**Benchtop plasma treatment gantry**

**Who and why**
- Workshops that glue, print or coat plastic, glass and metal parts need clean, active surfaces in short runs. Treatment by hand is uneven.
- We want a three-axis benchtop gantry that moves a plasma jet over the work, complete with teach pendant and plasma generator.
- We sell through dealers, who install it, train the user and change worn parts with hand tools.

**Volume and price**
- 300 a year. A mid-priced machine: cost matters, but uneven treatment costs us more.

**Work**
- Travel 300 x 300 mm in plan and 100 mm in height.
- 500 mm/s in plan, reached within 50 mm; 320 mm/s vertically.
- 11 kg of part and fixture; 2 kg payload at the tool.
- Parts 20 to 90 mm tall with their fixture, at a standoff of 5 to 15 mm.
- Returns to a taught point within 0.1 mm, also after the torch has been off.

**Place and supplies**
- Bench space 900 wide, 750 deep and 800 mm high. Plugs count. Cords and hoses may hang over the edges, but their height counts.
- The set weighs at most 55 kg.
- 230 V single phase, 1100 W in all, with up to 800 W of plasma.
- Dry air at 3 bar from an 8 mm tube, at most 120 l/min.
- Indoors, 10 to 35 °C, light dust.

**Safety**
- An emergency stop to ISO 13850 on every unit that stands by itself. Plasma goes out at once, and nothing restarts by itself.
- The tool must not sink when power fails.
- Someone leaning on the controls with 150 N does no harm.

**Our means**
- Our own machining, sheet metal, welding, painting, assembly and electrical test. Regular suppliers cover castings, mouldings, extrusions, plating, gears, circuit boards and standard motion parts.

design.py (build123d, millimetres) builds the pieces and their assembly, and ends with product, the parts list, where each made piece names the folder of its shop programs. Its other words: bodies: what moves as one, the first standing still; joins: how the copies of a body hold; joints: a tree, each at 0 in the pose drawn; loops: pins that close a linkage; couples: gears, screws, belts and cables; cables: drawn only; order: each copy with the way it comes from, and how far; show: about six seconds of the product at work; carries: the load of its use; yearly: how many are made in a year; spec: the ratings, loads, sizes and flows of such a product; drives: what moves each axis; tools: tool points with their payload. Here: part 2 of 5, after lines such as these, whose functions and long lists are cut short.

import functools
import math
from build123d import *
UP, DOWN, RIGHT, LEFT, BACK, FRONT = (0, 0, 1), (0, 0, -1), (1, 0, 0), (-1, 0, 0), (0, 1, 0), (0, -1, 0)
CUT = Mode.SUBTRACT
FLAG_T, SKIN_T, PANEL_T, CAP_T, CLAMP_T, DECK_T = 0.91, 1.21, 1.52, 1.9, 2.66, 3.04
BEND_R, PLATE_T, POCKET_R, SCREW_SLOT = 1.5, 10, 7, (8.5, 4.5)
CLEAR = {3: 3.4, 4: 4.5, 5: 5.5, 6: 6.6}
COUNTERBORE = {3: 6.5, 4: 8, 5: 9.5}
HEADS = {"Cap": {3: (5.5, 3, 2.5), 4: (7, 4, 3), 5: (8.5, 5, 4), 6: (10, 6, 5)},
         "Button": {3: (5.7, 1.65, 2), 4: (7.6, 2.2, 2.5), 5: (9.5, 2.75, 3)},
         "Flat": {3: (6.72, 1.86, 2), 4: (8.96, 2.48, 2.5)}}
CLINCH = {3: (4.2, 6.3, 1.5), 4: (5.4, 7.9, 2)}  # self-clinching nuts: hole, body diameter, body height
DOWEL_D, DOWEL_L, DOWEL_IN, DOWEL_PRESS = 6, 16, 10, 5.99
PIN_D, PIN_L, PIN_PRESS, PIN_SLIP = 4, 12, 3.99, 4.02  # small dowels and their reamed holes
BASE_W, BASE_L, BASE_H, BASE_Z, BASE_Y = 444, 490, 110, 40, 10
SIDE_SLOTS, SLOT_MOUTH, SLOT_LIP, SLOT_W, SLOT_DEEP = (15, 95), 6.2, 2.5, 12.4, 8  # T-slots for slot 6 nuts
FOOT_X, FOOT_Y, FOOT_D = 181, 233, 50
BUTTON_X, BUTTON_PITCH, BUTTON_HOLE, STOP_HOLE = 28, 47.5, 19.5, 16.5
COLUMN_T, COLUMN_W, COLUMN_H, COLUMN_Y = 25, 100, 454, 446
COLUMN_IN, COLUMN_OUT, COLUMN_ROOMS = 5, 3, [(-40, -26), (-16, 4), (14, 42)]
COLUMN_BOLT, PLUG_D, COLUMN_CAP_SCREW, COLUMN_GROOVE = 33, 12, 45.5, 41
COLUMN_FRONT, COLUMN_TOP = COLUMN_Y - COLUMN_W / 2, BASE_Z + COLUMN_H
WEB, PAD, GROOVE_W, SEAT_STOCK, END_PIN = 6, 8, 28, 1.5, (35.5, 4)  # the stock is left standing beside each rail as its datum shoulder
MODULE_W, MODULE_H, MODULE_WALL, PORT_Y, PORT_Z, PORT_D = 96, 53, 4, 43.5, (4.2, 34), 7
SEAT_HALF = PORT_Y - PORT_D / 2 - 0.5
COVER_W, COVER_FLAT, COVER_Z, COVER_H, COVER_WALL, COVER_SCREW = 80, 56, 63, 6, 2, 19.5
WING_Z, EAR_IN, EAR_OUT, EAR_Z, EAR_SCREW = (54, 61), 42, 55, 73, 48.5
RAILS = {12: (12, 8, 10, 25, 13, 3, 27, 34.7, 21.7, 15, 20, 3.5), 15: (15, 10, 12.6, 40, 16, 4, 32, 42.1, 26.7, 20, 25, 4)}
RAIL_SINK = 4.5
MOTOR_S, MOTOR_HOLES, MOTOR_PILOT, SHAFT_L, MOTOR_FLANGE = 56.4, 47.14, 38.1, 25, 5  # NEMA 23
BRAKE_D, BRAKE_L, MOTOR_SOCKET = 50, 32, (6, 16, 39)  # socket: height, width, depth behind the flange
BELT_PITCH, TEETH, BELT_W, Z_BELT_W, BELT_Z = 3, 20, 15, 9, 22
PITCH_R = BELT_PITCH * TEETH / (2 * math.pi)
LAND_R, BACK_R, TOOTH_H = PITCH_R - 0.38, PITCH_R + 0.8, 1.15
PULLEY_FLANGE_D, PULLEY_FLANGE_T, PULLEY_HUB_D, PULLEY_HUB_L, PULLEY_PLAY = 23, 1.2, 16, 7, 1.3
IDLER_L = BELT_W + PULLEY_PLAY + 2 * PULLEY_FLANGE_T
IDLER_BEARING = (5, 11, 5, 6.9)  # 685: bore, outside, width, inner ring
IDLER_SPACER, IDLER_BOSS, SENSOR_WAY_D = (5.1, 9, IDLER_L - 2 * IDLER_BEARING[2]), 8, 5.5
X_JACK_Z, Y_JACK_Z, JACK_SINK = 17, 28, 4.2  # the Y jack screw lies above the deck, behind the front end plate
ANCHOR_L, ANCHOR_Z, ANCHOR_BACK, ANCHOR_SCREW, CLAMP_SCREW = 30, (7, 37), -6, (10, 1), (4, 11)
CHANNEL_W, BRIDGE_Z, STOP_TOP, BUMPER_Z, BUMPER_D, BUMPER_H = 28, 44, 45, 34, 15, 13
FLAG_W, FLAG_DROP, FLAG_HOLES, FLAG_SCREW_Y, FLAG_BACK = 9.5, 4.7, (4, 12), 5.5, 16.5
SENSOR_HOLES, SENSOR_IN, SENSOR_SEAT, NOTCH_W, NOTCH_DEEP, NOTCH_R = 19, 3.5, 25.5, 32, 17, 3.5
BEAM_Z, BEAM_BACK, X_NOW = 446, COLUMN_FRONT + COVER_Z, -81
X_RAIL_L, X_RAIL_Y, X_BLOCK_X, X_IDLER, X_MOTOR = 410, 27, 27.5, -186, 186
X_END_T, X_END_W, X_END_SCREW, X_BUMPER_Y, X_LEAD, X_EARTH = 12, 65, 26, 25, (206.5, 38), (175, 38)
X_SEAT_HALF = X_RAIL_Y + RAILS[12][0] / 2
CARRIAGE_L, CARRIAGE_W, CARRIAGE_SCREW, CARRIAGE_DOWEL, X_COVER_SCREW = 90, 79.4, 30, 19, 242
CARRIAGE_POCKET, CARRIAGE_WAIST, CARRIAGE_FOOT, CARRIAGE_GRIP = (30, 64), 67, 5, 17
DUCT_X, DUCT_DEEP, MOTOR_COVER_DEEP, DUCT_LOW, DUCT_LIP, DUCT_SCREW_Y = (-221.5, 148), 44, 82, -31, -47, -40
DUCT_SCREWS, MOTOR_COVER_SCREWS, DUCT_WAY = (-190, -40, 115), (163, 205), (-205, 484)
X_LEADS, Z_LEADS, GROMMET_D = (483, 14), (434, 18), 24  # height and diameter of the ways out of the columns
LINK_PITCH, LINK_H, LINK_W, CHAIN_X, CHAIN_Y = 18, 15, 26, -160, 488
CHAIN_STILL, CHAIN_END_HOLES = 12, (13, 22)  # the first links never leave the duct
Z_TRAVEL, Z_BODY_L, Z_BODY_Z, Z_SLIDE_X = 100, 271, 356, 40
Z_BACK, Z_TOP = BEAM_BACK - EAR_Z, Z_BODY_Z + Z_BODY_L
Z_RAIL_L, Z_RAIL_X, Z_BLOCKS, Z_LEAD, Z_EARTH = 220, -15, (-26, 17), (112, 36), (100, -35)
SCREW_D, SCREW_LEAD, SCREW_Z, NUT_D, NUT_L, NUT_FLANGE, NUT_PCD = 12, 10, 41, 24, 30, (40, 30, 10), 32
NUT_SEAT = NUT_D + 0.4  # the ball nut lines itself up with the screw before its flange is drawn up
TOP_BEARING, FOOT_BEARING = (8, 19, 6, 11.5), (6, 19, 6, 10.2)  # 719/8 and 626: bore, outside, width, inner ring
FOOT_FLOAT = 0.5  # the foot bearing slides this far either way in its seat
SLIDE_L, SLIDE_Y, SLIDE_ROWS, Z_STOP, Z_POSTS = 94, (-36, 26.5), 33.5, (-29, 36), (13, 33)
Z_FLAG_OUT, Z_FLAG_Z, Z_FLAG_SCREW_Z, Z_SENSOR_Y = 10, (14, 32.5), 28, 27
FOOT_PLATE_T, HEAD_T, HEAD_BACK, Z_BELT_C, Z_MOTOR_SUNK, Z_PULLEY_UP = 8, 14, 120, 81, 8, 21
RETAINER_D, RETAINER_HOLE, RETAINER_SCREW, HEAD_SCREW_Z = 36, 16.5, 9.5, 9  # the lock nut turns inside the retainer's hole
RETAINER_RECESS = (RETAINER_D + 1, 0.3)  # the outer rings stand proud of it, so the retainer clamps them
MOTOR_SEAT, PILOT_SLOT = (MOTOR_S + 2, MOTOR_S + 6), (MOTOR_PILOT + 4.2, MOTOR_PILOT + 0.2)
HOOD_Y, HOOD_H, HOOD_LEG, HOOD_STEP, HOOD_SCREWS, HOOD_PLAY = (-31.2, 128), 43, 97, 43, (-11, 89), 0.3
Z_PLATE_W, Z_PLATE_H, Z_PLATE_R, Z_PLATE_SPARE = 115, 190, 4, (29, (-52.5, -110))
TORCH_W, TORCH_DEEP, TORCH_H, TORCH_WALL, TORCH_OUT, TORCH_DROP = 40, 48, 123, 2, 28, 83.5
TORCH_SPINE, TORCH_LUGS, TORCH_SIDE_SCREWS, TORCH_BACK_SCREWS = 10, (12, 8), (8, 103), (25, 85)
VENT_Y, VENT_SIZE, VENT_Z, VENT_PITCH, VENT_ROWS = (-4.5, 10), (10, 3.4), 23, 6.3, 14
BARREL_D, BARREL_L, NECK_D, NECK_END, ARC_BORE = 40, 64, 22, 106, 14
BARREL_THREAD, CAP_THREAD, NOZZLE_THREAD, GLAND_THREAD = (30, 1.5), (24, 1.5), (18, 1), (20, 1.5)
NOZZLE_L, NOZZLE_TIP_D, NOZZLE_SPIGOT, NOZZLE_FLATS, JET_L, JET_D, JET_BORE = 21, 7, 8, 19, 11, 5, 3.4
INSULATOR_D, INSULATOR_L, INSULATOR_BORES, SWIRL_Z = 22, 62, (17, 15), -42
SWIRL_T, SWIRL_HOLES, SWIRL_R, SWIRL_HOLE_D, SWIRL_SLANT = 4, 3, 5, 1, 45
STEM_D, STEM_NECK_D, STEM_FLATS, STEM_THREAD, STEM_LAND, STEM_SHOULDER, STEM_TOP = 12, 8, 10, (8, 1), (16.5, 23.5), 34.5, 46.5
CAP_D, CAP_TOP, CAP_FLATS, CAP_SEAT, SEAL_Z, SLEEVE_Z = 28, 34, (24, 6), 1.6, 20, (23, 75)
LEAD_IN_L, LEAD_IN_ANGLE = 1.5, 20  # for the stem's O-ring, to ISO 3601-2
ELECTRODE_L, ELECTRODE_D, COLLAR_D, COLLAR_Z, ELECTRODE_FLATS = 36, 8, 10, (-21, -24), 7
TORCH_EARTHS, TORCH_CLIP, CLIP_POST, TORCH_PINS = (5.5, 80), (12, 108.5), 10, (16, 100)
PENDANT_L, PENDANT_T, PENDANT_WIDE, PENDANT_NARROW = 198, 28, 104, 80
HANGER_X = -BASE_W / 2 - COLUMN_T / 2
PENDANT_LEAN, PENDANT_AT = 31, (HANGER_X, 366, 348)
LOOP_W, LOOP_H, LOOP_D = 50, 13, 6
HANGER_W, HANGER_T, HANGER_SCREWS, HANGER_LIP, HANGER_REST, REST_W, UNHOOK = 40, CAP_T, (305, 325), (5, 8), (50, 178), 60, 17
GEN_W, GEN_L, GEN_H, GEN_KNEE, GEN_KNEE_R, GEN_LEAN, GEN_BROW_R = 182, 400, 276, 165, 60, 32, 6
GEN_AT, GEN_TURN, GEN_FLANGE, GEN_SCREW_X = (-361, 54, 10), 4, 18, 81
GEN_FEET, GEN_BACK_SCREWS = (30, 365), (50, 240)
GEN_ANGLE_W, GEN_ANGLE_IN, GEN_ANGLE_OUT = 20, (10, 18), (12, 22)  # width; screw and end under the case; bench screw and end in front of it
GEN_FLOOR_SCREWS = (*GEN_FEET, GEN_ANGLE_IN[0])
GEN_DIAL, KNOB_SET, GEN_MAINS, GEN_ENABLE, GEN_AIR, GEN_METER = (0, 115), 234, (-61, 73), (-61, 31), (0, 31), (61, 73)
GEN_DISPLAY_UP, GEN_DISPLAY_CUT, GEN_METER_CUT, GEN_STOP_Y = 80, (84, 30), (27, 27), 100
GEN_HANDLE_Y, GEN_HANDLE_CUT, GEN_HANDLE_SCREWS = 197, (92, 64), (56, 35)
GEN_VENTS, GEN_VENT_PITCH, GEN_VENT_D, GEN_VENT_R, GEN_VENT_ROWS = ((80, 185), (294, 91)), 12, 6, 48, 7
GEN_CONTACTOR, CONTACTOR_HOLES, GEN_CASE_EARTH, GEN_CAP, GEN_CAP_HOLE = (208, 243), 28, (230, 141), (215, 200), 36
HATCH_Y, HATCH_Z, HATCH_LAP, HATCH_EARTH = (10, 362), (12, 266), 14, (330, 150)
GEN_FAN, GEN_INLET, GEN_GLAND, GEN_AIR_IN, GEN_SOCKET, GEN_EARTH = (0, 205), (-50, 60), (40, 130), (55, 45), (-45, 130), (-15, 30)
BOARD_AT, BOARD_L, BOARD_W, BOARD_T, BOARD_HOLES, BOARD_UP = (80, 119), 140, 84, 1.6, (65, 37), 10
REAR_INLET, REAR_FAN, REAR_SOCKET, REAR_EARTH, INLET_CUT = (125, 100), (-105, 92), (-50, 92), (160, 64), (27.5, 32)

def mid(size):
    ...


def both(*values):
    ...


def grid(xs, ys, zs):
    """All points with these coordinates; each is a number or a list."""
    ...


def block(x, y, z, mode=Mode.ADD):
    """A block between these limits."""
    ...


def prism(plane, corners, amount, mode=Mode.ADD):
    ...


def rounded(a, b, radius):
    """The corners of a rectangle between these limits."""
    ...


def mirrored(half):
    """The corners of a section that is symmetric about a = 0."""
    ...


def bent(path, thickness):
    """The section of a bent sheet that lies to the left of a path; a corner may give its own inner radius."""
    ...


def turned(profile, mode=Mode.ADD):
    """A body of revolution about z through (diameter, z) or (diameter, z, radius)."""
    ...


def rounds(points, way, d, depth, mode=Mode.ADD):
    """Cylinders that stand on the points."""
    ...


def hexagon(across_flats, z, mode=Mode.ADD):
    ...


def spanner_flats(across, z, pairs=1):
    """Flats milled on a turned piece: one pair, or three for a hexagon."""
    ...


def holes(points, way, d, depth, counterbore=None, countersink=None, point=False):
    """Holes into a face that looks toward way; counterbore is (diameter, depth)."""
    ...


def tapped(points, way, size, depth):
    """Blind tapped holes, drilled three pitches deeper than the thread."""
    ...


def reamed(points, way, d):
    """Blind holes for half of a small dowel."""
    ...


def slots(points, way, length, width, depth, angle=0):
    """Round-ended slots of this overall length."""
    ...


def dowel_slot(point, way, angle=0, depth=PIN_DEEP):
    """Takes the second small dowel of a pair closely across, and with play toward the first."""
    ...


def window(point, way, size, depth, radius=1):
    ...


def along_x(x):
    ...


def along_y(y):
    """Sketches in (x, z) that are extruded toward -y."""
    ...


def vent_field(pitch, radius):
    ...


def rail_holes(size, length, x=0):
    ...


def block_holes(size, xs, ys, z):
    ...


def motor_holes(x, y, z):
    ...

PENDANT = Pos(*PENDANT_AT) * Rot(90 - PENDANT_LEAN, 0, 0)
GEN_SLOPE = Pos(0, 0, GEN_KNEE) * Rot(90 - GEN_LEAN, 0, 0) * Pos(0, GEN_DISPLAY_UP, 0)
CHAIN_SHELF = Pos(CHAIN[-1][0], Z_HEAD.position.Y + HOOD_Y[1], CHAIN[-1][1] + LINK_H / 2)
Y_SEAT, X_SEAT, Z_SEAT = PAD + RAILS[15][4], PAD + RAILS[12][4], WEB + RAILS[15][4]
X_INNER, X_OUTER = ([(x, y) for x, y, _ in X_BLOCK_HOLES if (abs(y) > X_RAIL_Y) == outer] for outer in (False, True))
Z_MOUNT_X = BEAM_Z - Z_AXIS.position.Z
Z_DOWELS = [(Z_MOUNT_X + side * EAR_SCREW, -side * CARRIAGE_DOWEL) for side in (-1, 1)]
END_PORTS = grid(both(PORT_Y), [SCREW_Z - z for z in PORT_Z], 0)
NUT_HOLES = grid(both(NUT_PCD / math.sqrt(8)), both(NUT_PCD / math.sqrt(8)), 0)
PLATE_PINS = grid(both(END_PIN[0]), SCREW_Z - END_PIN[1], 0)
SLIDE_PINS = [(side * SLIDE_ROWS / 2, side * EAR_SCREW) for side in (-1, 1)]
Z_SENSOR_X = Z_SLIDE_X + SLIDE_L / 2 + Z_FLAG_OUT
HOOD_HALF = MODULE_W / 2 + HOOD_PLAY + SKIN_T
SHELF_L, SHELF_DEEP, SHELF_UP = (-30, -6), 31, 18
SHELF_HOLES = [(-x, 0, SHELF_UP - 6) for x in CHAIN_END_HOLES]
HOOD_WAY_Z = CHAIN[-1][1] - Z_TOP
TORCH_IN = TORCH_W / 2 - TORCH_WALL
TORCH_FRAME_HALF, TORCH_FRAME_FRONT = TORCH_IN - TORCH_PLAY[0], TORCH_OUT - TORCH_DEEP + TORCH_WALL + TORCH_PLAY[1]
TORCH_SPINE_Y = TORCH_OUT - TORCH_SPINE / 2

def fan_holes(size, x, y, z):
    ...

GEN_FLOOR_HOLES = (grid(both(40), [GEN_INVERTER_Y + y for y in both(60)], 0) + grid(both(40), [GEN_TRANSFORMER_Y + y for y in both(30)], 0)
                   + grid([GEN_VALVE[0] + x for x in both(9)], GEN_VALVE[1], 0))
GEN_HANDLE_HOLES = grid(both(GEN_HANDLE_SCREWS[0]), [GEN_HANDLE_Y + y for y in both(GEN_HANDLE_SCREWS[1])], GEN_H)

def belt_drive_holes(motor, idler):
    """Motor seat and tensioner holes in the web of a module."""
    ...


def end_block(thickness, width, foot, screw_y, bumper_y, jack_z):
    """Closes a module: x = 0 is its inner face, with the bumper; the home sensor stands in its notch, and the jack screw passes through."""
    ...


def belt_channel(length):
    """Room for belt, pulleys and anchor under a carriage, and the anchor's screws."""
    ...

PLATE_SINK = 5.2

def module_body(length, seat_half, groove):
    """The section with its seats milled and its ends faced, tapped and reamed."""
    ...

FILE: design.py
def make_beam():
    with BuildPart() as beam:
        module_body(BASE_W, X_SEAT_HALF, mid(GROOVE_W))
        belt_drive_holes(X_MOTOR, X_IDLER)
        holes(grid(rail_holes(12, X_RAIL_L), both(X_RAIL_Y), PAD), UP, 3, PAD)
        holes(grid(both(BASE_W / 2 - X_END_T / 2), both(X_END_SCREW), 0), DOWN, CLEAR[4], PAD, countersink=HEADS["Flat"][4][0])
        holes([(*X_LEAD, 0)], DOWN, SENSOR_WAY_D, PAD + SEAT_STOCK)
        holes([(*X_EARTH, 0)], DOWN, 4, PAD + SEAT_STOCK)  # earth screw
        holes(grid(DUCT_SCREWS + MOTOR_COVER_SCREWS, DUCT_SCREW_Y, 0), DOWN, 3, PAD + SEAT_STOCK)
    return beam.part


def make_x_end_block():
    with BuildPart() as end:
        end_block(X_END_T, X_END_W, PAD, X_END_SCREW, -X_BUMPER_Y, X_JACK_Z)
    return end.part


def cover_bar(length):
    """The crowned section that covers both the beam and the Z body."""
    with BuildPart() as bar:
        half, flat, under = COVER_W / 2, COVER_FLAT / 2, COVER_H - COVER_WALL
        prism(along_x(-length / 2), mirrored([(flat, COVER_H, 20), (half, COVER_H / 2, 1), (half, 0, 0.5), (half - COVER_WALL, 0, 0.5), (half - COVER_WALL, 1.4), (flat, under),
                                              (COVER_SCREW + 4, under), (COVER_SCREW + 4, 0, 0.5), (COVER_SCREW - 4, 0, 0.5), (COVER_SCREW - 4, under)]), length)
    return bar.part


X_COVER_L, Z_COVER_L = BASE_W + 2 * COLUMN_T, Z_BODY_L + FOOT_PLATE_T + HEAD_T
Z_COVER_SCREWS = (FOOT_PLATE_T / 2 - Z_COVER_L / 2, Z_COVER_L / 2 - HEAD_T + HEAD_SCREW_Z)


def make_x_cover():
    with BuildPart() as cover:
        add(cover_bar(X_COVER_L))
        holes(grid(both(X_COVER_SCREW), both(COVER_SCREW), COVER_H), UP, CLEAR[3], COVER_H)
    return cover.part


def eared_slide(length, y, seat):
    """A block with wings that pass out between body and cover, and ears that stand clear of the cover."""
    prism(along_x(-length / 2), [(y[1], seat), (y[1], WING_Z[0]), (EAR_OUT, WING_Z[0]), (EAR_OUT, EAR_Z), (EAR_IN, EAR_Z), (EAR_IN, WING_Z[1]),
                                 (-EAR_IN, WING_Z[1]), (-EAR_IN, EAR_Z), (-EAR_OUT, EAR_Z), (-EAR_OUT, WING_Z[0]), (y[0], WING_Z[0]), (y[0], seat)], length)


def make_x_carriage():
    """It goes in between the beam's screw ribs onto blocks that are already on their rails."""
    with BuildPart() as carriage:
        eared_slide(CARRIAGE_L, mid(CARRIAGE_WAIST), X_SEAT)
        block(mid(CARRIAGE_L), mid(CARRIAGE_W), (X_SEAT, X_SEAT + CARRIAGE_FOOT))
        window((0, 0, WING_Z[1]), UP, CARRIAGE_POCKET, WING_Z[1] - BRIDGE_Z, POCKET_R)
        belt_channel(CARRIAGE_L)
        for points, grip in ((X_INNER, CARRIAGE_GRIP), (X_OUTER, CARRIAGE_FOOT)):
            holes([(*p, WING_Z[1]) for p in points], UP, CLEAR[3], WING_Z[1] - X_SEAT, counterbore=(COUNTERBORE[3], WING_Z[1] - X_SEAT - grip))
        tapped(grid([CARRIAGE_L / 2 - x for x in FLAG_HOLES], FLAG_SCREW_Y, ANCHOR_Z[1]), DOWN, 3, 7)
        holes(grid(both(CARRIAGE_SCREW), both(EAR_SCREW), EAR_Z), UP, 5, EAR_Z - WING_Z[0])
        holes([(side * CARRIAGE_DOWEL, side * EAR_SCREW, EAR_Z) for side in (-1, 1)], UP, DOWEL_PRESS, EAR_Z - WING_Z[0], countersink=DOWEL_D + 0.6)
    return carriage.part


def duct_section(deep):
    """Top, back, bottom and screw lip, in the beam's frame."""
    return bent([(MODULE_W / 2, -0.3), (MODULE_W / 2, -deep), (DUCT_LOW, -deep), (DUCT_LOW, -SKIN_T), (DUCT_LIP, -SKIN_T)][::-1], SKIN_T)


def make_duct():
    """Hides the leads behind the beam and carries the cable chain."""
    with BuildPart() as duct:
        prism(along_x(DUCT_X[0]), duct_section(DUCT_DEEP), DUCT_X[1] - DUCT_X[0])
        holes(grid(DUCT_SCREWS, DUCT_SCREW_Y, 0), UP, CLEAR[3], SKIN_T)
        holes(grid([CHAIN_X - x for x in CHAIN_END_HOLES], MODULE_W / 2, BEAM_BACK - CHAIN_Y), BACK, CLINCH[3][0], SKIN_T)
        holes([(DUCT_WAY[0], MODULE_W / 2, BEAM_BACK - DUCT_WAY[1])], BACK, GROMMET_D, SKIN_T)
    return duct.part


def make_motor_cover():
    with BuildPart() as cover:
        start, end, reach = DUCT_X[1] + 0.5, BASE_W / 2 - 0.5, BEND_R + SKIN_T
        prism(along_x(start + reach), duct_section(MOTOR_COVER_DEEP), end - start - 2 * reach)
        prism(along_y(MODULE_W / 2 - reach), bent([(start, -DUCT_DEEP - 0.5), (start, -MOTOR_COVER_DEEP), (end, -MOTOR_COVER_DEEP), (end, -DUCT_DEEP - 0.5)], SKIN_T),
              MODULE_W / 2 - DUCT_LOW - 2 * reach)
        holes(grid(MOTOR_COVER_SCREWS, DUCT_SCREW_Y, 0), UP, CLEAR[3], SKIN_T)
    return cover.part


# ---------------------------------------------------------------- Z axis
Z_RAIL_SEAT, SLIDE_LIP = (-RAILS[15][0] / 2, GROOVE_W / 2), -RAILS[15][6] / 2  # rail and blocks lie against shoulders on the same side


def make_z_body():
    with BuildPart() as body:
        module_body(Z_BODY_L, SEAT_HALF, Z_RAIL_SEAT)
        holes(grid(rail_holes(15, Z_RAIL_L, Z_RAIL_X), 0, WEB), UP, 3, WEB)
        holes(grid([Z_MOUNT_X + x for x in both(EAR_SCREW)], both(CARRIAGE_SCREW), PAD), UP, CLEAR[5], PAD)
        holes([(x, y, PAD) for x, y in Z_DOWELS], UP, DOWEL_D + 0.03, PAD)
        holes([(*Z_LEAD, PAD)], UP, SENSOR_WAY_D, PAD)
        holes(grid(Z_SENSOR_X, [Z_SENSOR_Y + y for y in mid(SENSOR_HOLES)], PAD), UP, 3, PAD)
        holes([(*Z_EARTH, PAD)], UP, 4, PAD)  # earth screw
    return body.part


def make_z_cover():
    with BuildPart() as cover:
        add(cover_bar(Z_COVER_L))
        holes(grid(Z_COVER_SCREWS, both(COVER_SCREW), COVER_H), UP, CLEAR[3], COVER_H)
    return cover.part


SLIDE_GRIP = 6.5


def make_z_slide():
    with BuildPart() as slide:
        eared_slide(SLIDE_L, SLIDE_Y, Z_SEAT)
        block(mid(SLIDE_L), (SLIDE_Y[0], SLIDE_LIP), (Z_SEAT - SEAT_STOCK, Z_SEAT))
        holes(block_holes(15, Z_BLOCKS, [0], WING_Z[1]), UP, CLEAR[3], WING_Z[1] - Z_SEAT, counterbore=(COUNTERBORE[3], WING_Z[1] - Z_SEAT - SLIDE_GRIP))
        holes([(SLIDE_L / 2, 0, SCREW_Z)], RIGHT, SCREW_D + 2, SLIDE_L)
        holes([(SLIDE_L / 2, 0, SCREW_Z)], RIGHT, NUT_SEAT, NUT_L + 1, countersink=NUT_SEAT + 0.6)  # seat of the ball nut
        tapped([(SLIDE_L / 2, a, SCREW_Z + b) for a, b, _ in NUT_HOLES], RIGHT, 4, 11)
        holes(grid((-SLIDE_ROWS, 0, SLIDE_ROWS), both(EAR_SCREW), EAR_Z), UP, 5, EAR_Z - WING_Z[0])
        reamed([(*p, EAR_Z) for p in SLIDE_PINS], UP, PIN_PRESS)
        tapped(grid([SLIDE_L / 2 - x for x in FLAG_HOLES], SLIDE_Y[1], Z_FLAG_SCREW_Z), BACK, 3, 6)
    return slide.part


def make_z_plate():
    with BuildPart() as plate:
        prism(Plane.XY, rounded((SLIDE_L / 2 - Z_PLATE_H, SLIDE_L / 2), mid(Z_PLATE_W), Z_PLATE_R), PLATE_T)
        holes(grid((-SLIDE_ROWS, 0, SLIDE_ROWS), both(EAR_SCREW), PLATE_T), UP, CLEAR[5], PLATE_T, counterbore=(COUNTERBORE[5], PLATE_SINK))
        holes(grid(Z_PLATE_SPARE[1], both(Z_PLATE_SPARE[0]), PLATE_T), UP, 5, PLATE_T)  # for other tools
        holes(grid([z - TORCH_DROP for z in TORCH_BACK_SCREWS], both(TORCH_IN / 2), 0), DOWN, CLEAR[4], PLATE_T, counterbore=(COUNTERBORE[4], 4.5))
        reamed([(*p, 0) for p in SLIDE_PINS], DOWN, PIN_SLIP)
        reamed(grid([z - TORCH_DROP for z in TORCH_PINS], 0, PLATE_T), UP, PIN_SLIP)
    return plate.part


def make_z_foot_plate():
    """Origin on the screw's axis, in the end of the Z body."""
    with BuildPart() as plate:
        front, edge = SCREW_Z - COVER_Z, SCREW_Z - MODULE_H
        prism(Plane.XY, mirrored([(MODULE_W / 2, SCREW_Z, 1), (MODULE_W / 2, edge, 1), (COVER_W / 2, front, 1)]), -FOOT_PLATE_T)
        holes([(0, 0, 0)], UP, 15, FOOT_PLATE_T)
        holes([(0, 0, 0)], UP, FOOT_BEARING[1] + 0.02, FOOT_BEARING[2] + 2 * FOOT_FLOAT, countersink=FOOT_BEARING[1] + 1)  # floating seat
        holes(END_PORTS, UP, CLEAR[4], FOOT_PLATE_T)
        holes(PLATE_PINS[:1], UP, PIN_SLIP, FOOT_PLATE_T, countersink=PIN_SLIP + 0.6)
        dowel_slot(PLATE_PINS[1], UP, depth=FOOT_PLATE_T)
        holes([(-Z_STOP[0], SCREW_Z - Z_STOP[1], 0)], UP, 4, FOOT_PLATE_T)
        tapped(grid(both(COVER_SCREW), front, -FOOT_PLATE_T / 2), FRONT, 3, 7)
    return plate.part


def make_z_head_plate():
    """Carries the screw's fixed bearings and, sunk in from below, the motor, which slides to tighten the belt."""
    with BuildPart() as plate:
        front, recess = SCREW_Z - COVER_Z, HEAD_T - RETAINER_RECESS[1]
        prism(Plane.XY, rounded(mid(MODULE_W), (front, HEAD_BACK), 2), HEAD_T)
        holes([(0, 0, HEAD_T)], UP, 15, HEAD_T, counterbore=RETAINER_RECESS)
        holes([(0, 0, recess)], UP, TOP_BEARING[1], 2 * TOP_BEARING[2] - RETAINER_RECESS[1], countersink=TOP_BEARING[1] + 1)
        tapped(grid(both(RETAINER_SCREW), both(RETAINER_SCREW), recess), UP, 3, 7)
        holes([(x, y, HEAD_T) for x, y, _ in END_PORTS], UP, CLEAR[4], HEAD_T)
        window((0, Z_BELT_C, 0), DOWN, MOTOR_SEAT, Z_MOTOR_SUNK, POCKET_R)
        slots([(0, Z_BELT_C, HEAD_T)], UP, *PILOT_SLOT, HEAD_T, 90)
        slots(motor_holes(0, Z_BELT_C, HEAD_T), UP, *SCREW_SLOT, HEAD_T - Z_MOTOR_SUNK, 90)
        tapped([(-Z_STOP[0], SCREW_Z - Z_STOP[1], 0)], DOWN, 4, 8)
        reamed(PLATE_PINS[:1], DOWN, PIN_SLIP)
        dowel_slot(PLATE_PINS[1], DOWN)
        tapped(grid(both(COVER_SCREW), front, HEAD_SCREW_Z), FRONT, 3, 7)
        for x, way in ((-MODULE_W / 2, LEFT), (MODULE_W / 2, RIGHT)):
            tapped(grid(x, HOOD_SCREWS, HEAD_SCREW_Z), way, 3, 6)
    return plate.part


def make_bearing_retainer():
    with BuildPart() as retainer:
        rounds([(0, 0, 0)], UP, RETAINER_D, CAP_T)
        holes([(0, 0, CAP_T)], UP, RETAINER_HOLE, CAP_T)
        holes(grid(both(RETAINER_SCREW), both(RETAINER_SCREW), CAP_T), UP, CLEAR[3], CAP_T)
    return retainer.part


HOOD_SHELF_HOLES = [(CHAIN_SHELF.position.X + x - X_NOW, HOOD_Y[1], CHAIN_SHELF.position.Z + z - Z_TOP) for x, _, z in SHELF_HOLES]


def make_hood():
    """Front, top and back in one sheet, TIG welded to the sides."""
    with BuildPart() as hood:
        front, back = HOOD_Y
        prism(along_x(-HOOD_HALF), bent([(back, -HOOD_LEG), (back, HOOD_H), (front, HOOD_H), (front, 0)], SKIN_T), 2 * HOOD_HALF)
        holes([(0, back, HOOD_WAY_Z)], BACK, GROMMET_D, SKIN_T)
        holes(HOOD_SHELF_HOLES, BACK, CLINCH[3][0], SKIN_T)
    return hood.part


def make_hood_side():
    with BuildPart() as side:
        front, back, top = HOOD_Y[0] + SKIN_T, HOOD_Y[1] - SKIN_T, HOOD_H - SKIN_T
        prism(along_x(-SKIN_T / 2), [(front, top, BEND_R), (front, 0), (HOOD_STEP, 0, 1), (HOOD_STEP, -HOOD_LEG, 1), (back, -HOOD_LEG), (back, top, BEND_R)], SKIN_T)
        holes(grid(SKIN_T / 2, HOOD_SCREWS, HEAD_SCREW_Z), RIGHT, CLEAR[3], SKIN_T)
    return side.part


def make_chain_bracket():
    """An angle on the hood's back; the chain's moving end hangs under it."""
    with BuildPart() as bracket:
        prism(along_x(SHELF_L[0]), bent([(0, SHELF_UP), (0, 0), (SHELF_DEEP, 0)], PANEL_T), SHELF_L[1] - SHELF_L[0])
        holes(SHELF_HOLES, FRONT, CLEAR[3], PANEL_T)
        holes(grid([-x for x in CHAIN_END_HOLES], CHAIN_Y - CHAIN_SHELF.position.Y, 0), DOWN, CLINCH[3][0], PANEL_T)
    return bracket.part


def make_hanger():
    """A rising tongue with a lip through the pendant's loop, and a rest behind all of its keys; built from the column's front face at floor level."""
    def on_pendant(y, z):
        p = (PENDANT * Pos(0, y, z)).position
        return p.Y - COLUMN_FRONT, p.Z

    def on_column(y):
        a, z = on_pendant(y, 0)
        return -HANGER_T, z + (a + HANGER_T) * math.tan(math.radians(PENDANT_LEAN))

    top, (start, end), (lip, reach) = LOOP_H - LOOP_D / 2, HANGER_REST, HANGER_LIP
    under = top - HANGER_T
    with BuildPart() as hanger:
        prism(along_x(-HANGER_W / 2), bent([on_pendant(top + lip, reach), (*on_pendant(under, reach), 2), (*on_column(under), 2), (*on_column(-start), 2),
                                            (*on_pendant(-start, -PENDANT_T), 2), on_pendant(-end, -PENDANT_T)], HANGER_T), HANGER_W)
        prism(Plane(Pos(-HANGER_X, -COLUMN_FRONT, 0) * PENDANT).offset(-PENDANT_T), rounded(mid(REST_W), (-end, -start - 10), 3), -HANGER_T)
        holes(grid(0, 0, HANGER_SCREWS), BACK, CLEAR[3], HANGER_T)
    return hanger.part


# ---------------------------------------------------------------- torch
def make_torch_frame():
    with BuildPart() as spine:
        half, front = TORCH_FRAME_HALF, TORCH_FRAME_FRONT
        prism(along_x(-half), [(front, 0), (TORCH_OUT, 0), (TORCH_OUT, TORCH_H), (front, TORCH_H), (front, TORCH_H - TORCH_LUGS[1]),
                                   (TORCH_OUT - TORCH_SPINE, TORCH_H - TORCH_LUGS[1]), (TORCH_OUT - TORCH_SPINE, TORCH_LUGS[0]), (front, TORCH_LUGS[0])], 2 * half)
        holes([(0, 0, 0)], DOWN, BARREL_THREAD[0], TORCH_LUGS[0])
        holes([(0, 0, TORCH_H)], UP, GLAND_THREAD[0], TORCH_LUGS[1])
        holes(grid(both(TORCH_IN / 2), TORCH_OUT, TORCH_BACK_SCREWS), BACK, 4, TORCH_SPINE)
        holes(grid(both(TORCH_EARTHS[0]), TORCH_OUT, TORCH_EARTHS[1]) + [(TORCH_CLIP[0], TORCH_OUT, TORCH_CLIP[1])], BACK, 4, TORCH_SPINE)  # arc return, earth and the leads' clip
        reamed(grid(0, TORCH_OUT, TORCH_PINS), BACK, PIN_PRESS)
        for x, way in ((-half, LEFT), (half, RIGHT)):
            tapped(grid(x, TORCH_SPINE_Y, TORCH_SIDE_SCREWS), way, 3, 7)
    return spine.part


def torch_body_bar():
    with BuildPart() as bar:
        front = TORCH_OUT - TORCH_DEEP
        prism(Plane.XY, mirrored([(TORCH_W / 2, front, 1), (TORCH_W / 2, TORCH_OUT - 0.5, 0.5), (TORCH_IN, TORCH_OUT - 0.5, 0.5), (TORCH_IN, front + TORCH_WALL)]), TORCH_H)
    return bar.part


def torch_vents(x):
    return grid(x, VENT_Y, [VENT_Z + k * VENT_PITCH for k in range(VENT_ROWS)])


def make_torch_body():
    with BuildPart() as body:
        add(torch_body_bar())
        for x, way in ((-TORCH_W / 2, LEFT), (TORCH_W / 2, RIGHT)):
            slots(torch_vents(x), way, *VENT_SIZE, TORCH_WALL)
            holes(grid(x, TORCH_SPINE_Y, TORCH_SIDE_SCREWS), way, CLEAR[3], TORCH_WALL)
    return body.part


# Turned profiles as (diameter, z); a thread's relief is (diameter, from, to)
BARREL_TOP = [(BARREL_THREAD[0] - 2, TORCH_LUGS[0]), (BARREL_THREAD[0], TORCH_LUGS[0] - 1), (BARREL_THREAD[0], 0), (BARREL_D - 1, 0), (BARREL_D, -0.5)]
BARREL_NOSE = [(BARREL_D, -BARREL_L), (NECK_D, -BARREL_L - 7), (NECK_D, -NECK_END)]
BARREL_RELIEF, BARREL_RING = (BARREL_THREAD[0] - 2.3, 0, 3), (BARREL_D - 1, -3.5, -3)
BARREL_BORE, CAP_THREAD_L, NOZZLE_THREAD_L = INSULATOR_D + 0.5, TORCH_LUGS[0] + 1, NOZZLE_SPIGOT + 1
NOZZLE_SEAT_L = NOZZLE_THREAD_L + 3


def relief(d, low, high):
    turned([(d, low), (d + 10, low), (d + 10, high), (d, high)], CUT)


def make_barrel():
    with BuildPart() as barrel:
        turned([(0, TORCH_LUGS[0]), *BARREL_TOP, *BARREL_NOSE, (0, -NECK_END)])
        relief(*BARREL_RELIEF)
        relief(*BARREL_RING)
        holes([(0, 0, TORCH_LUGS[0])], UP, ARC_BORE, TORCH_LUGS[0] + NECK_END)
        holes([(0, 0, TORCH_LUGS[0])], UP, BARREL_BORE, TORCH_LUGS[0] + INSULATOR_L, counterbore=(CAP_THREAD[0], CAP_THREAD_L))
        holes([(0, 0, -NECK_END)], DOWN, NOZZLE_THREAD[0] - NOZZLE_THREAD[1], NOZZLE_SEAT_L, counterbore=(NOZZLE_THREAD[0], NOZZLE_THREAD_L))
    return barrel.part


NOZZLE_TOP = [(NOZZLE_THREAD[0] - 1.4, NOZZLE_SPIGOT), (NOZZLE_THREAD[0], NOZZLE_SPIGOT - 0.7), (NOZZLE_THREAD[0], 0), (NECK_D, 0)]
NOZZLE_CONE = [(NECK_D, -3), (NOZZLE_TIP_D, -NOZZLE_L)]
NOZZLE_RELIEF, NOZZLE_FLATS_Z = (NOZZLE_THREAD[0] - 1.6, 0, 2), (-7, -1)
MOUTH_D, MOUTH_SEAT, MOUTH_L = 8, -16, 6
NOZZLE_BORE = [(ARC_BORE, NOZZLE_SPIGOT), (ARC_BORE, -2), (MOUTH_D, MOUTH_SEAT + MOUTH_L), (MOUTH_D, MOUTH_SEAT), (JET_D + 0.2, MOUTH_SEAT), (JET_D + 0.2, -NOZZLE_L)]


def make_nozzle():
    """Goes in with nickel anti-seize paste, and comes off with a 19 spanner."""
    with BuildPart() as nozzle:
        turned([*NOZZLE_TOP, *NOZZLE_CONE, *NOZZLE_BORE[::-1]])
        relief(*NOZZLE_RELIEF)
        spanner_flats(NOZZLE_FLATS, NOZZLE_FLATS_Z)
    return nozzle.part


JET_END = -NOZZLE_L - JET_L - MOUTH_SEAT
MOUTH = [(JET_D - 0.6, JET_END), (JET_D, JET_END + 0.3), (JET_D, 0), (MOUTH_D - 0.5, 0), (MOUTH_D + 0.03, 0.5), (MOUTH_D + 0.03, MOUTH_L)]
MOUTH_FUNNEL = 7


def make_mouthpiece():
    """The arc lands in its funnel; it is pressed against the nozzle's shoulder."""
    with BuildPart() as mouth:
        turned([(0, JET_END), *MOUTH, (0, MOUTH_L)])
        holes([(0, 0, MOUTH_L)], UP, JET_BORE, MOUTH_L - JET_END, countersink=MOUTH_FUNNEL)
    return mouth.part

STEM = [(STEM_THREAD[0] - 1.4, STEM_TOP), (STEM_THREAD[0], STEM_TOP - 0.7), (STEM_THREAD[0], STEM_SHOULDER), (STEM_D - 0.05, STEM_SHOULDER), (STEM_D - 0.05, SWIRL_Z + SWIRL_T),
        (INSULATOR_BORES[0] - 0.1, SWIRL_Z + SWIRL_T), (INSULATOR_BORES[0] - 0.1, SWIRL_Z)]
STEM_RELIEF, SEAL_GROOVE, STEM_NECK = (STEM_THREAD[0] - 1.4, STEM_SHOULDER, STEM_SHOULDER + 1.5), (9.6, SEAL_Z - 1, SEAL_Z + 1), (STEM_NECK_D, SWIRL_Z + SWIRL_T, STEM_LAND[0])
STEM_KEY = (STEM_FLATS - 0.1, (STEM_LAND[1], STEM_SHOULDER))
AIR_BORE, AIR_END, AIR_PORT_Z, AIR_PORT_D, STUD_THREAD_L = 4.5, 12.5, 14, 3, 7.5
SWIRL_PLACES = [Rot(0, 0, 360 * k / SWIRL_HOLES) * Pos(SWIRL_R, 0, SWIRL_Z + SWIRL_T / 2) * Rot(SWIRL_SLANT, 0, 0) for k in range(SWIRL_HOLES)]
SWIRL_HOLE_L = (SWIRL_T + SWIRL_HOLE_D) / math.cos(math.radians(SWIRL_SLANT))


def make_swirl_ring():
    """Air comes down the live stem, leaves by the cross hole and is spun by the slanted holes; two flats key the stem in the cap."""
    with BuildPart() as ring:
        turned([(0, STEM_TOP), *STEM, (0, SWIRL_Z)])
        for groove in (STEM_RELIEF, SEAL_GROOVE, STEM_NECK):
            relief(*groove)
        spanner_flats(*STEM_KEY)
        holes([(0, 0, STEM_TOP)], UP, AIR_BORE, STEM_TOP - AIR_END, countersink=AIR_BORE + 0.6, point=True)
        holes([(STEM_D, 0, AIR_PORT_Z)], RIGHT, AIR_PORT_D, 2 * STEM_D)
        tapped([(0, 0, SWIRL_Z)], DOWN, 4, STUD_THREAD_L)
        with Locations(*SWIRL_PLACES):
            Cylinder(SWIRL_HOLE_D / 2, SWIRL_HOLE_L, mode=CUT)
    return ring.part


ELECTRODE_STUD = [(3, 6), (4, 5.5), (4, 0), (ELECTRODE_D, 0), (ELECTRODE_D, COLLAR_Z[0] + 1), (COLLAR_D, COLLAR_Z[0])]
ELECTRODE_PIN = [(COLLAR_D, COLLAR_Z[1]), (ELECTRODE_D, COLLAR_Z[1]), (ELECTRODE_D, 6 - ELECTRODE_L), (2, -ELECTRODE_L)]
ELECTRODE_RELIEF, ELECTRODE_HEXAGON = (3, 0, 1.5), (ELECTRODE_FLATS, (-ELECTRODE_L, COLLAR_Z[1]))


def make_electrode():
    """The arc strikes at 9 kV across the 2 between its collar and the barrel, and the vortex carries it to tip and mouthpiece.
    With the nozzle off, a 7 socket changes it from below."""
    with BuildPart() as electrode:
        turned([(0, ELECTRODE_STUD[0][1]), *ELECTRODE_STUD, *ELECTRODE_PIN, (0, -ELECTRODE_L)])
        relief(*ELECTRODE_RELIEF)
        spanner_flats(*ELECTRODE_HEXAGON, 3)
    return electrode.part


CAP_NECK, CAP_END, SKIRT_D, CAP_KEY_Z = TORCH_LUGS[0] + 0.5, SWIRL_Z + SWIRL_T, INSULATOR_BORES[0] - 0.2, STEM_LAND[1] + 0.5
CAP = [(SKIRT_D - 0.6, CAP_END), (SKIRT_D, CAP_END + 0.3), (SKIRT_D, CAP_SEAT), (CAP_THREAD[0] - 1.6, CAP_SEAT), (CAP_THREAD[0], CAP_SEAT + 0.8), (CAP_THREAD[0], CAP_NECK),
       (CAP_D, CAP_NECK), (CAP_D, CAP_TOP - 0.5), (CAP_D - 1, CAP_TOP)]
CAP_RELIEF, CAP_SHEDS = (CAP_THREAD[0] - 2.3, CAP_NECK - 3, CAP_NECK), [(CAP_D - 7, z, z + 2) for z in (15, 19)]
CAP_FLATS_Z, CAP_KEY, CAP_KEY_R = (CAP_TOP - CAP_FLATS[1], CAP_TOP), (STEM_D + 0.5, STEM_FLATS), 2
CAP_MOUTH = [(STEM_D + 2 * LEAD_IN_L * math.tan(math.radians(LEAD_IN_ANGLE)), CAP_END), (STEM_D, CAP_END + LEAD_IN_L)]


def make_torch_cap():
    """Its skirt reaches down inside the insulator and clamps the swirl ring on the ledge there; an O-ring takes up the ceramic's tolerance."""
    with BuildPart() as cap:
        turned([(0, CAP_END), *CAP, (0, CAP_TOP)])
        for groove in (CAP_RELIEF, *CAP_SHEDS):
            relief(*groove)
        spanner_flats(CAP_FLATS[0], CAP_FLATS_Z)
        turned([(0, CAP_END), *CAP_MOUTH, (STEM_D, CAP_KEY_Z), (0, CAP_KEY_Z)], CUT)
        window((0, 0, CAP_TOP), UP, CAP_KEY, CAP_TOP - CAP_KEY_Z, CAP_KEY_R)
    return cap.part


# ---------------------------------------------------------------- generator case
GEN_BROW = (GEN_H - GEN_KNEE) * math.tan(math.radians(GEN_LEAN))
GEN_SECTION = bent([(GEN_L, GEN_H), (GEN_BROW, GEN_H, GEN_BROW_R), (0, GEN_KNEE, GEN_KNEE_R), (0, 0)], SKIN_T)


def make_generator_front():
    """Front and top in one sheet, TIG welded to the sides."""
    with BuildPart() as front:
        prism(along_x(-GEN_W / 2), GEN_SECTION, GEN_W)  # the welded corners are square, not rounded
        for (x, z), d in ((GEN_DIAL, 10.5), (GEN_MAINS, BUTTON_HOLE), (GEN_ENABLE, STOP_HOLE), (GEN_AIR, 30.5)):
            holes([(x, 0, z)], FRONT, d, SKIN_T)
        window((GEN_METER[0], 0, GEN_METER[1]), FRONT, GEN_METER_CUT, SKIN_T)
        prism(Plane(GEN_SLOPE), rounded(*map(mid, GEN_DISPLAY_CUT), 1), -SKIN_T - 1, CUT)
        holes([(0, GEN_STOP_Y, GEN_H)], UP, STOP_HOLE, SKIN_T)
        window((0, GEN_HANDLE_Y, GEN_H), UP, GEN_HANDLE_CUT, SKIN_T, 3)
        holes(GEN_HANDLE_HOLES, UP, CLINCH[3][0], SKIN_T)
    return front.part


def gen_vents(x):
    """A round field in front and a square one behind."""
    (y, z), reach = GEN_VENTS[0], GEN_VENT_PITCH * (GEN_VENT_ROWS - 1) // 2
    steps = range(-reach, reach + 1, GEN_VENT_PITCH)
    return ([(x, y + a, z + b) for a, b in vent_field(GEN_VENT_PITCH, GEN_VENT_R) if abs(b) <= reach]
            + grid(x, [GEN_VENTS[1][0] + a for a in steps], [GEN_VENTS[1][1] + b for b in steps]))


def hatch_outline(inset, radius=0):
    """It follows the slope of the front."""
    lean = math.radians(GEN_LEAN)
    front, back, low, high = HATCH_Y[0] + inset, HATCH_Y[1] - inset, HATCH_Z[0] + inset, HATCH_Z[1] - inset
    knee = GEN_KNEE - front * math.tan(lean / 2)
    return [(*corner, radius) for corner in ((front, low), (back, low), (back, high), (front + (high - knee) * math.tan(lean), high), (front, knee))]


HATCH_SCREWS = [corner[:2] for corner in hatch_outline(HATCH_LAP / 2)] + [(sum(HATCH_Y) / 2, HATCH_Z[0] + HATCH_LAP / 2)]
CONTACTOR_SCREWS = grid(GEN_W / 2, [GEN_CONTACTOR[0] + y for y in mid(CONTACTOR_HOLES)], GEN_CONTACTOR[1])


@functools.cache
def generator_side():
    with BuildPart() as side:
        outer, back, reach, top = GEN_W / 2, GEN_L - SKIN_T, BEND_R + SKIN_T, GEN_H - SKIN_T
        foot, knee, brow = GEN_SECTION[4:7]
        prism(along_x(outer - SKIN_T), [(foot[0], SKIN_T + reach), knee, brow, (back - reach, top), (back - reach, SKIN_T + reach)], SKIN_T)
        prism(along_y(back - GEN_FLANGE - 1), bent([(outer - GEN_FLANGE, SKIN_T), (outer, SKIN_T), (outer, GEN_FLANGE)], SKIN_T), back - GEN_FLANGE - 1 - foot[0])
        prism(Plane.XY.offset(SKIN_T + reach), bent([(outer, back - GEN_FLANGE), (outer, back), (outer - GEN_FLANGE, back)], SKIN_T), top - SKIN_T - reach)
        holes(grid(GEN_SCREW_X, GEN_FLOOR_SCREWS, SKIN_T), DOWN, CLINCH[4][0], SKIN_T)
        holes(grid(GEN_SCREW_X, back, GEN_BACK_SCREWS), BACK, CLINCH[4][0], SKIN_T)
    return side.part


def make_generator_right_side():
    plain = generator_side()
    with BuildPart() as side:
        add(plain)
        holes(gen_vents(GEN_W / 2), RIGHT, GEN_VENT_D, SKIN_T)
        holes([(GEN_W / 2, *GEN_CASE_EARTH), *CONTACTOR_SCREWS], RIGHT, CLEAR[4], SKIN_T)
        holes([(GEN_W / 2, *GEN_CAP)], RIGHT, GEN_CAP_HOLE, SKIN_T)
    return side.part


def make_generator_left_side():
    """A frame: the generator is wired, piped and serviced through it."""
    plain = generator_side()
    with BuildPart() as side:
        add(plain)
        mirror(about=Plane.YZ, mode=Mode.REPLACE)
        prism(along_x(-GEN_W / 2), hatch_outline(HATCH_LAP, 6), SKIN_T, CUT)
        holes([(-GEN_W / 2, *p) for p in HATCH_SCREWS], LEFT, CLINCH[3][0], SKIN_T)
    return side.part


def make_generator_hatch():
    with BuildPart() as hatch:
        outer = -GEN_W / 2 - SKIN_T
        prism(along_x(outer), hatch_outline(0, 6), SKIN_T)
        holes(gen_vents(outer), LEFT, GEN_VENT_D, SKIN_T)
        holes([(outer, *p) for p in HATCH_SCREWS], LEFT, CLEAR[3], SKIN_T)
        holes([(outer, *HATCH_EARTH)], LEFT, CLEAR[4], SKIN_T)
    return hatch.part


def make_generator_chassis():
    with BuildPart() as chassis:
        prism(along_x(-GEN_W / 2), bent([(SKIN_T + 0.5, 0), (GEN_L, 0), (GEN_L, GEN_H - SKIN_T - 0.5)], SKIN_T), GEN_W)
        holes(grid(both(GEN_SCREW_X), GEN_FLOOR_SCREWS, 0) + GEN_FLOOR_HOLES, DOWN, CLEAR[4], SKIN_T)
        holes(grid(both(GEN_SCREW_X), GEN_L, GEN_BACK_SCREWS) + fan_holes(80, GEN_FAN[0], GEN_L, GEN_FAN[1]), BACK, CLEAR[4], SKIN_T)
        holes([(GEN_FAN[0] + a, GEN_L, GEN_FAN[1] + b) for a, b in vent_field(8, 35)], BACK, 6, SKIN_T)
        window((GEN_INLET[0], GEN_L, GEN_INLET[1]), BACK, INLET_CUT, SKIN_T)
        for (x, z), d in ((GEN_GLAND, GLAND_THREAD[0] + 0.5), (GEN_AIR_IN, STOP_HOLE), (GEN_SOCKET, STOP_HOLE), (GEN_EARTH, CLINCH[4][0])):
            holes([(x, GEN_L, z)], BACK, d, SKIN_T)
    return chassis.part


def make_generator_angle():
    """Steps down from the case's front edge to the bench, where a wood screw holds it against a push on the controls."""
    with BuildPart() as angle:
        low = CLAMP_T - GEN_AT[2]
        prism(along_x(-GEN_ANGLE_W / 2), bent([(GEN_ANGLE_IN[1], 0), (0, 0), (0, low), (-GEN_ANGLE_OUT[1], low)], CLAMP_T), GEN_ANGLE_W)
        holes([(0, GEN_ANGLE_IN[0], 0)], UP, CLEAR[4], CLAMP_T)
        holes([(0, -GEN_ANGLE_OUT[0], low)], UP, CLEAR[5], CLAMP_T)
    return angle.part


def make_interface_board():
    """Fuses, soft start, plasma relay and the terminals of the stop circuit, sensors, brake and fan."""
    with BuildPart() as board:
        block(mid(BOARD_L), mid(BOARD_W), (0, BOARD_T))
        holes(grid(both(BOARD_HOLES[0]), both(BOARD_HOLES[1]), BOARD_T), UP, 3.2, BOARD_T)
    return board.part


# ---------------------------------------------------------------- bought: fasteners
def make_screw(kind, size, length):
    head, high, key = HEADS[kind][size]
    tip = [(0, -length), (0.8 * size, -length), (size, 0.1 * size - length)]
    with BuildPart() as screw:
        if kind == "Cap":
            turned([*tip, (size, 0), (head, 0), (head, 0.9 * high), (head - 0.2 * high, high), (0, high)])
        elif kind == "Button":
            turned([*tip, (size, 0), (head, 0), (head, 0.2 * high), (0.75 * head, 0.75 * high), (1.3 * key, high), (0, high)])
        else:
            turned([*tip, (size, -high), (head, 0), (0, 0)])
        top = 0 if kind == "Flat" else high
        hexagon(key, (top - 0.6 * high, top), CUT)
    return screw.part


def make_set_screw():
    with BuildPart() as screw:
        turned([(0, -4), (2, -4), (3, -3.5), (3, 0), (0, 0)])
        hexagon(1.5, (-2, 0), CUT)
    return screw.part


NUTS = {"Nut M3": (3, 0.5, 5.5, 2.4), "Nut M4": (4, 0.7, 7, 3.2), "Nut M10": (10, 1.5, 16, 8.4), "Lock nut M8": (8, 1, 13, 6.8), "Thin nut M8": (8, 1, 13, 4),  # thread, pitch, flats, height
        "Panel nut M10": (10, 0.75, 13, 2), "Panel nut M16": (16, 1, 19, 3), "Panel nut M19": (19, 1, 22, 3), "Panel nut M20": (20, 1.5, 24, 5), "Panel nut M30": (30, 1.5, 34, 4)}


def make_nut(name):
    size, _, flats, high = NUTS[name]
    with BuildPart() as nut:
        hexagon(flats, (0, high))
        turned([(size, 0), (flats, 0), (1.2 * flats, 0.05 * flats), (1.2 * flats, high - 0.05 * flats), (flats, high), (size, high)], Mode.INTERSECT)
    return nut.part


def make_clinch_nut(size):
    hole, body, high = CLINCH[size]
    with BuildPart() as nut:
        turned([(size, -0.9), (hole, -0.9), (hole, 0), (body, 0), (body, high), (size, high)])
    return nut.part


def make_ring(bore, outside, high):
    with BuildPart() as ring:
        turned([(bore, 0), (outside, 0), (outside, high), (bore, high)])
    return ring.part


def make_dowel(d, length):
    with BuildPart() as dowel:
        turned([(0, 0), (d - 1, 0), (d, 1), (d, length - 1), (d - 1, length), (0, length)])
    return dowel.part


def make_slot_nut():
    with BuildPart() as nut:
        block(mid(16), mid(SLOT_W - 0.8), (-4.5, 0))
        holes([(0, 0, 0)], UP, 6, 4.5)
    return nut.part


def make_hole_plug():
    with BuildPart() as plug:
        turned([(0, 1.5), (12, 1.5), (16, 0.6), (16, 0), (PLUG_D - 0.1, 0), (PLUG_D - 0.1, -COLUMN_OUT - 0.1), (PLUG_D + 0.8, -COLUMN_OUT - 0.1), (PLUG_D - 0.8, -7), (PLUG_D - 2, -7), (PLUG_D - 2, 0), (0, 0)])
    return plug.part


def make_ring_terminal(bore):
    with BuildPart() as terminal:
        rounds([(0, 0, 0)], UP, 2 * bore, 0.8)
        block((0, bore + 4), mid(3.5), (0, 0.8))
        rounds([(bore + 2, 0, 1.8)], RIGHT, 3.6, 4)
        holes([(0, 0, 0.8)], UP, bore + 0.3, 0.8)
    return terminal.part


LIVE_TAG = (10.5, 11)  # radius and height of its barrel


def make_live_terminal():
    with BuildPart() as terminal:
        rounds([(0, 0, 0)], UP, 14, 0.8)
        block((0, LIVE_TAG[0] + 1.8), mid(3.5), (0, 0.8))
        block((LIVE_TAG[0] + 1, LIVE_TAG[0] + 1.8), mid(3.5), (0, LIVE_TAG[1] - 2))
        rounds([(LIVE_TAG[0], 0, LIVE_TAG[1])], DOWN, 4, 5)
        holes([(0, 0, 0.8)], UP, STEM_THREAD[0] + 0.4, 0.8)
    return terminal.part


CLIP_BORE, CLIP_W, CLIP_T = 11.5, 10, 1.2


def make_lead_clip():
    """About the bundle that it grips; its tab lies on the post."""
    with BuildPart() as clip:
        back = TORCH_OUT - TORCH_SPINE - CLIP_POST
        rounds([(0, 0, -CLIP_W / 2)], UP, CLIP_BORE + 2 * CLIP_T, CLIP_W)
        block((0, TORCH_CLIP[0] + 5), (back - 2 * CLIP_T, back), mid(CLIP_W))
        holes([(0, 0, CLIP_W / 2)], UP, CLIP_BORE, CLIP_W)
        holes([(TORCH_CLIP[0], back, 0)], BACK, CLEAR[4], 2 * CLIP_T)
    return clip.part


def make_generator_cap():
    with BuildPart() as cap:
        hole = GEN_CAP_HOLE
        turned([(0, 9), (hole + 6, 9, 7), (hole + 6, 0), (hole - 0.1, 0), (hole - 0.1, -SKIN_T - 0.1), (hole + 0.9, -SKIN_T - 0.1), (hole - 0.8, -6), (hole - 2.4, -6), (hole - 2.4, 6, 4), (0, 6)])
    return cap.part


FOOT_STUD = (24, 56)


def make_foot():
    with BuildPart() as foot:
        turned([(0, 3), (FOOT_D, 3), (FOOT_D, 6), (FOOT_D - 6, 10, 2), (FOOT_D - 7, 17, 3), (14, 20), (10, 20), (10, FOOT_STUD[1]), (0, FOOT_STUD[1])])
        hexagon(14, (19, FOOT_STUD[0]))
    return foot.part


def make_foot_pad():
    with BuildPart() as pad:
        turned([(0, 0), (FOOT_D - 2, 0, 1), (FOOT_D - 2, 3), (0, 3)])
    return pad.part


def make_bumper():
    with BuildPart() as bumper:
        turned([(0, -6), (4, -6), (4, 0), (BUMPER_D, 0), (BUMPER_D, BUMPER_H, 2), (0, BUMPER_H)])
    return bumper.part


def make_post(length):
    with BuildPart() as post:
        hexagon(7, (0, length))
        rounds([(0, 0, 0)], DOWN, 4, 6)
        holes([(0, 0, length)], UP, 4, 8)
    return post.part


# ---------------------------------------------------------------- bought: guides and drives
def rail_section(size, play=0):
    width, high, waist = RAILS[size][:3]
    out, neck = width / 2 + play, waist / 2 + play
    return mirrored([(out, -play), (out, 0.45 * high), (neck, 0.58 * high), (neck, 0.68 * high), (out, 0.8 * high), (out, high + play)])


def make_rail(size, length):
    with BuildPart() as rail:
        prism(along_x(-length / 2), rail_section(size), length)
        holes(grid(rail_holes(size, length), 0, RAILS[size][1]), UP, 3.5, RAILS[size][1], counterbore=(6, RAIL_SINK))
    return rail.part


def make_guide_block(size):
    high, gap, width, length, steel = RAILS[size][4:9]
    with BuildPart() as guide:
        block(mid(steel), mid(width), (gap, high))
        block(mid(length), mid(width - 1), (gap, high - 0.6))  # end caps with wipers
        prism(along_x(-length / 2), rail_section(size, 0.15), length, CUT)
        holes(block_holes(size, [0], [0], high), UP, 3, RAILS[size][11])
    return guide.part


def make_motor(length, shaft_d, brake=False):
    with BuildPart() as motor:
        prism(Plane.XY, rounded(mid(MOTOR_S), mid(MOTOR_S), 6), -length)
        for x, y, _ in motor_holes(0, 0, 0):  # room for screw heads
            block((x - math.copysign(4.8, x), 2 * x), (y - math.copysign(4.8, y), 2 * y), (-length, -MOTOR_FLANGE), CUT)
        rounds([(0, 0, 0)], UP, MOTOR_PILOT, 1.6)
        holes(motor_holes(0, 0, 0), UP, 4 if brake else 5.1, MOTOR_FLANGE)
        holes([(0, 0, 1.6)], UP, shaft_d + 0.2, 6)
        high, wide, deep = MOTOR_SOCKET
        block((-MOTOR_S / 2 - high, -MOTOR_S / 2), mid(wide), (-deep - 4, -deep + 4))  # keyed socket
        if brake:
            rounds([(0, 0, -length)], DOWN, BRAKE_D, BRAKE_L)
    return motor.part


def make_motor_shaft(d):
    with BuildPart() as shaft:
        turned([(0, -4), (d, -4), (d, SHAFT_L - 0.5), (d - 1, SHAFT_L), (0, SHAFT_L)])
        block((d / 2 - 0.5, d), mid(d), (SHAFT_L - 20, SHAFT_L), CUT)
    return shaft.part


def toothed_rim(z, width):
    """Twenty HTD 3M grooves between two flanges."""
    face = width + PULLEY_PLAY
    rounds([(0, 0, z)], UP, 2 * LAND_R - 0.04, face + 2 * PULLEY_FLANGE_T)
    with Locations((0, 0, z + PULLEY_FLANGE_T + face / 2)), PolarLocations(LAND_R - 0.2, TEETH):
        Cylinder(1.1, face, mode=CUT)
    rounds([(0, 0, z), (0, 0, z + face + PULLEY_FLANGE_T)], UP, PULLEY_FLANGE_D, PULLEY_FLANGE_T)


def make_pulley(width, bore):
    with BuildPart() as pulley:
        rounds([(0, 0, 0)], UP, PULLEY_HUB_D, PULLEY_HUB_L)
        toothed_rim(PULLEY_HUB_L, width)
        holes([(0, 0, 0)], DOWN, bore + 0.02, 2 * IDLER_L, countersink=bore + 0.6)
        holes([(PULLEY_HUB_D / 2, 0, PULLEY_HUB_L / 2)], RIGHT, 3, PULLEY_HUB_D / 2)
    return pulley.part


def make_idler():
    with BuildPart() as idler:
        toothed_rim(0, BELT_W)
        seat = (IDLER_BEARING[1] - 0.008, IDLER_BEARING[2])  # N7
        holes([(0, 0, 0)], DOWN, IDLER_BEARING[1] - 1.5, IDLER_L, counterbore=seat)
        holes([(0, 0, IDLER_L)], UP, *seat)
    return idler.part


def make_belt(centres, width):
    """Round two pulleys at x = 0 and x = centres, with a tooth on top of the first."""
    def at(run, radius):
        half = centres + math.pi * PITCH_R
        side, run = (1, run) if run % (2 * half) < half else (-1, run - half)
        run %= 2 * half
        turn = max(run - centres, 0) / PITCH_R
        return centres / 2 + side * (min(run, centres) - centres / 2 + radius * math.sin(turn)), side * radius * math.cos(turn)

    count = round(2 * centres / BELT_PITCH) + TEETH
    tooth = [(-0.95, LAND_R), (-0.5, LAND_R - TOOTH_H), (0.5, LAND_R - TOOTH_H), (0.95, LAND_R)]
    with BuildPart() as belt:
        with BuildSketch(Plane.XY.offset(-width / 2)):
            with Locations((centres / 2, 0)):
                SlotCenterToCenter(centres, 2 * BACK_R)
            Polygon(*[at(k * BELT_PITCH + a, r) for k in range(count) for a, r in tooth][::-1], align=None, mode=CUT)
        extrude(amount=width)
    return belt.part


def make_inner_ring(bearing):
    return make_ring(bearing[0], bearing[3], bearing[2])


def make_outer_ring(bearing):
    _, outside, width, inner = bearing
    race = (outside + 2 * inner) / 3 + 1
    with BuildPart() as ring:
        turned([(inner + 0.1, 0.3), (race, 0.3), (race, 0), (outside, 0), (outside, width), (race, width), (race, width - 0.3), (inner + 0.1, width - 0.3)])
    return ring.part


SCREW_SHOULDER, SCREW_END = HEAD_T - 2 * TOP_BEARING[2], Z_PULLEY_UP + 15


def make_ball_screw():
    """z = 0 is the head plate's underside."""
    with BuildPart() as screw:
        foot, k5 = -Z_BODY_L - FOOT_FLOAT, FOOT_BEARING[0] + 0.005
        turned([(0, foot - FOOT_BEARING[2]), (5.4, foot - FOOT_BEARING[2]), (k5, foot - FOOT_BEARING[2] + 0.3), (k5, foot), (10, foot), (10, foot + 2), (SCREW_D, foot + 3), (SCREW_D, -2), (11, -1),
                (11, SCREW_SHOULDER), (8, SCREW_SHOULDER), (8, Z_PULLEY_UP), (6, Z_PULLEY_UP), (6, SCREW_END - 0.4), (5.2, SCREW_END), (0, SCREW_END)])
        block((2.5, 4), mid(6), (Z_PULLEY_UP + 1, SCREW_END), CUT)
    return screw.part
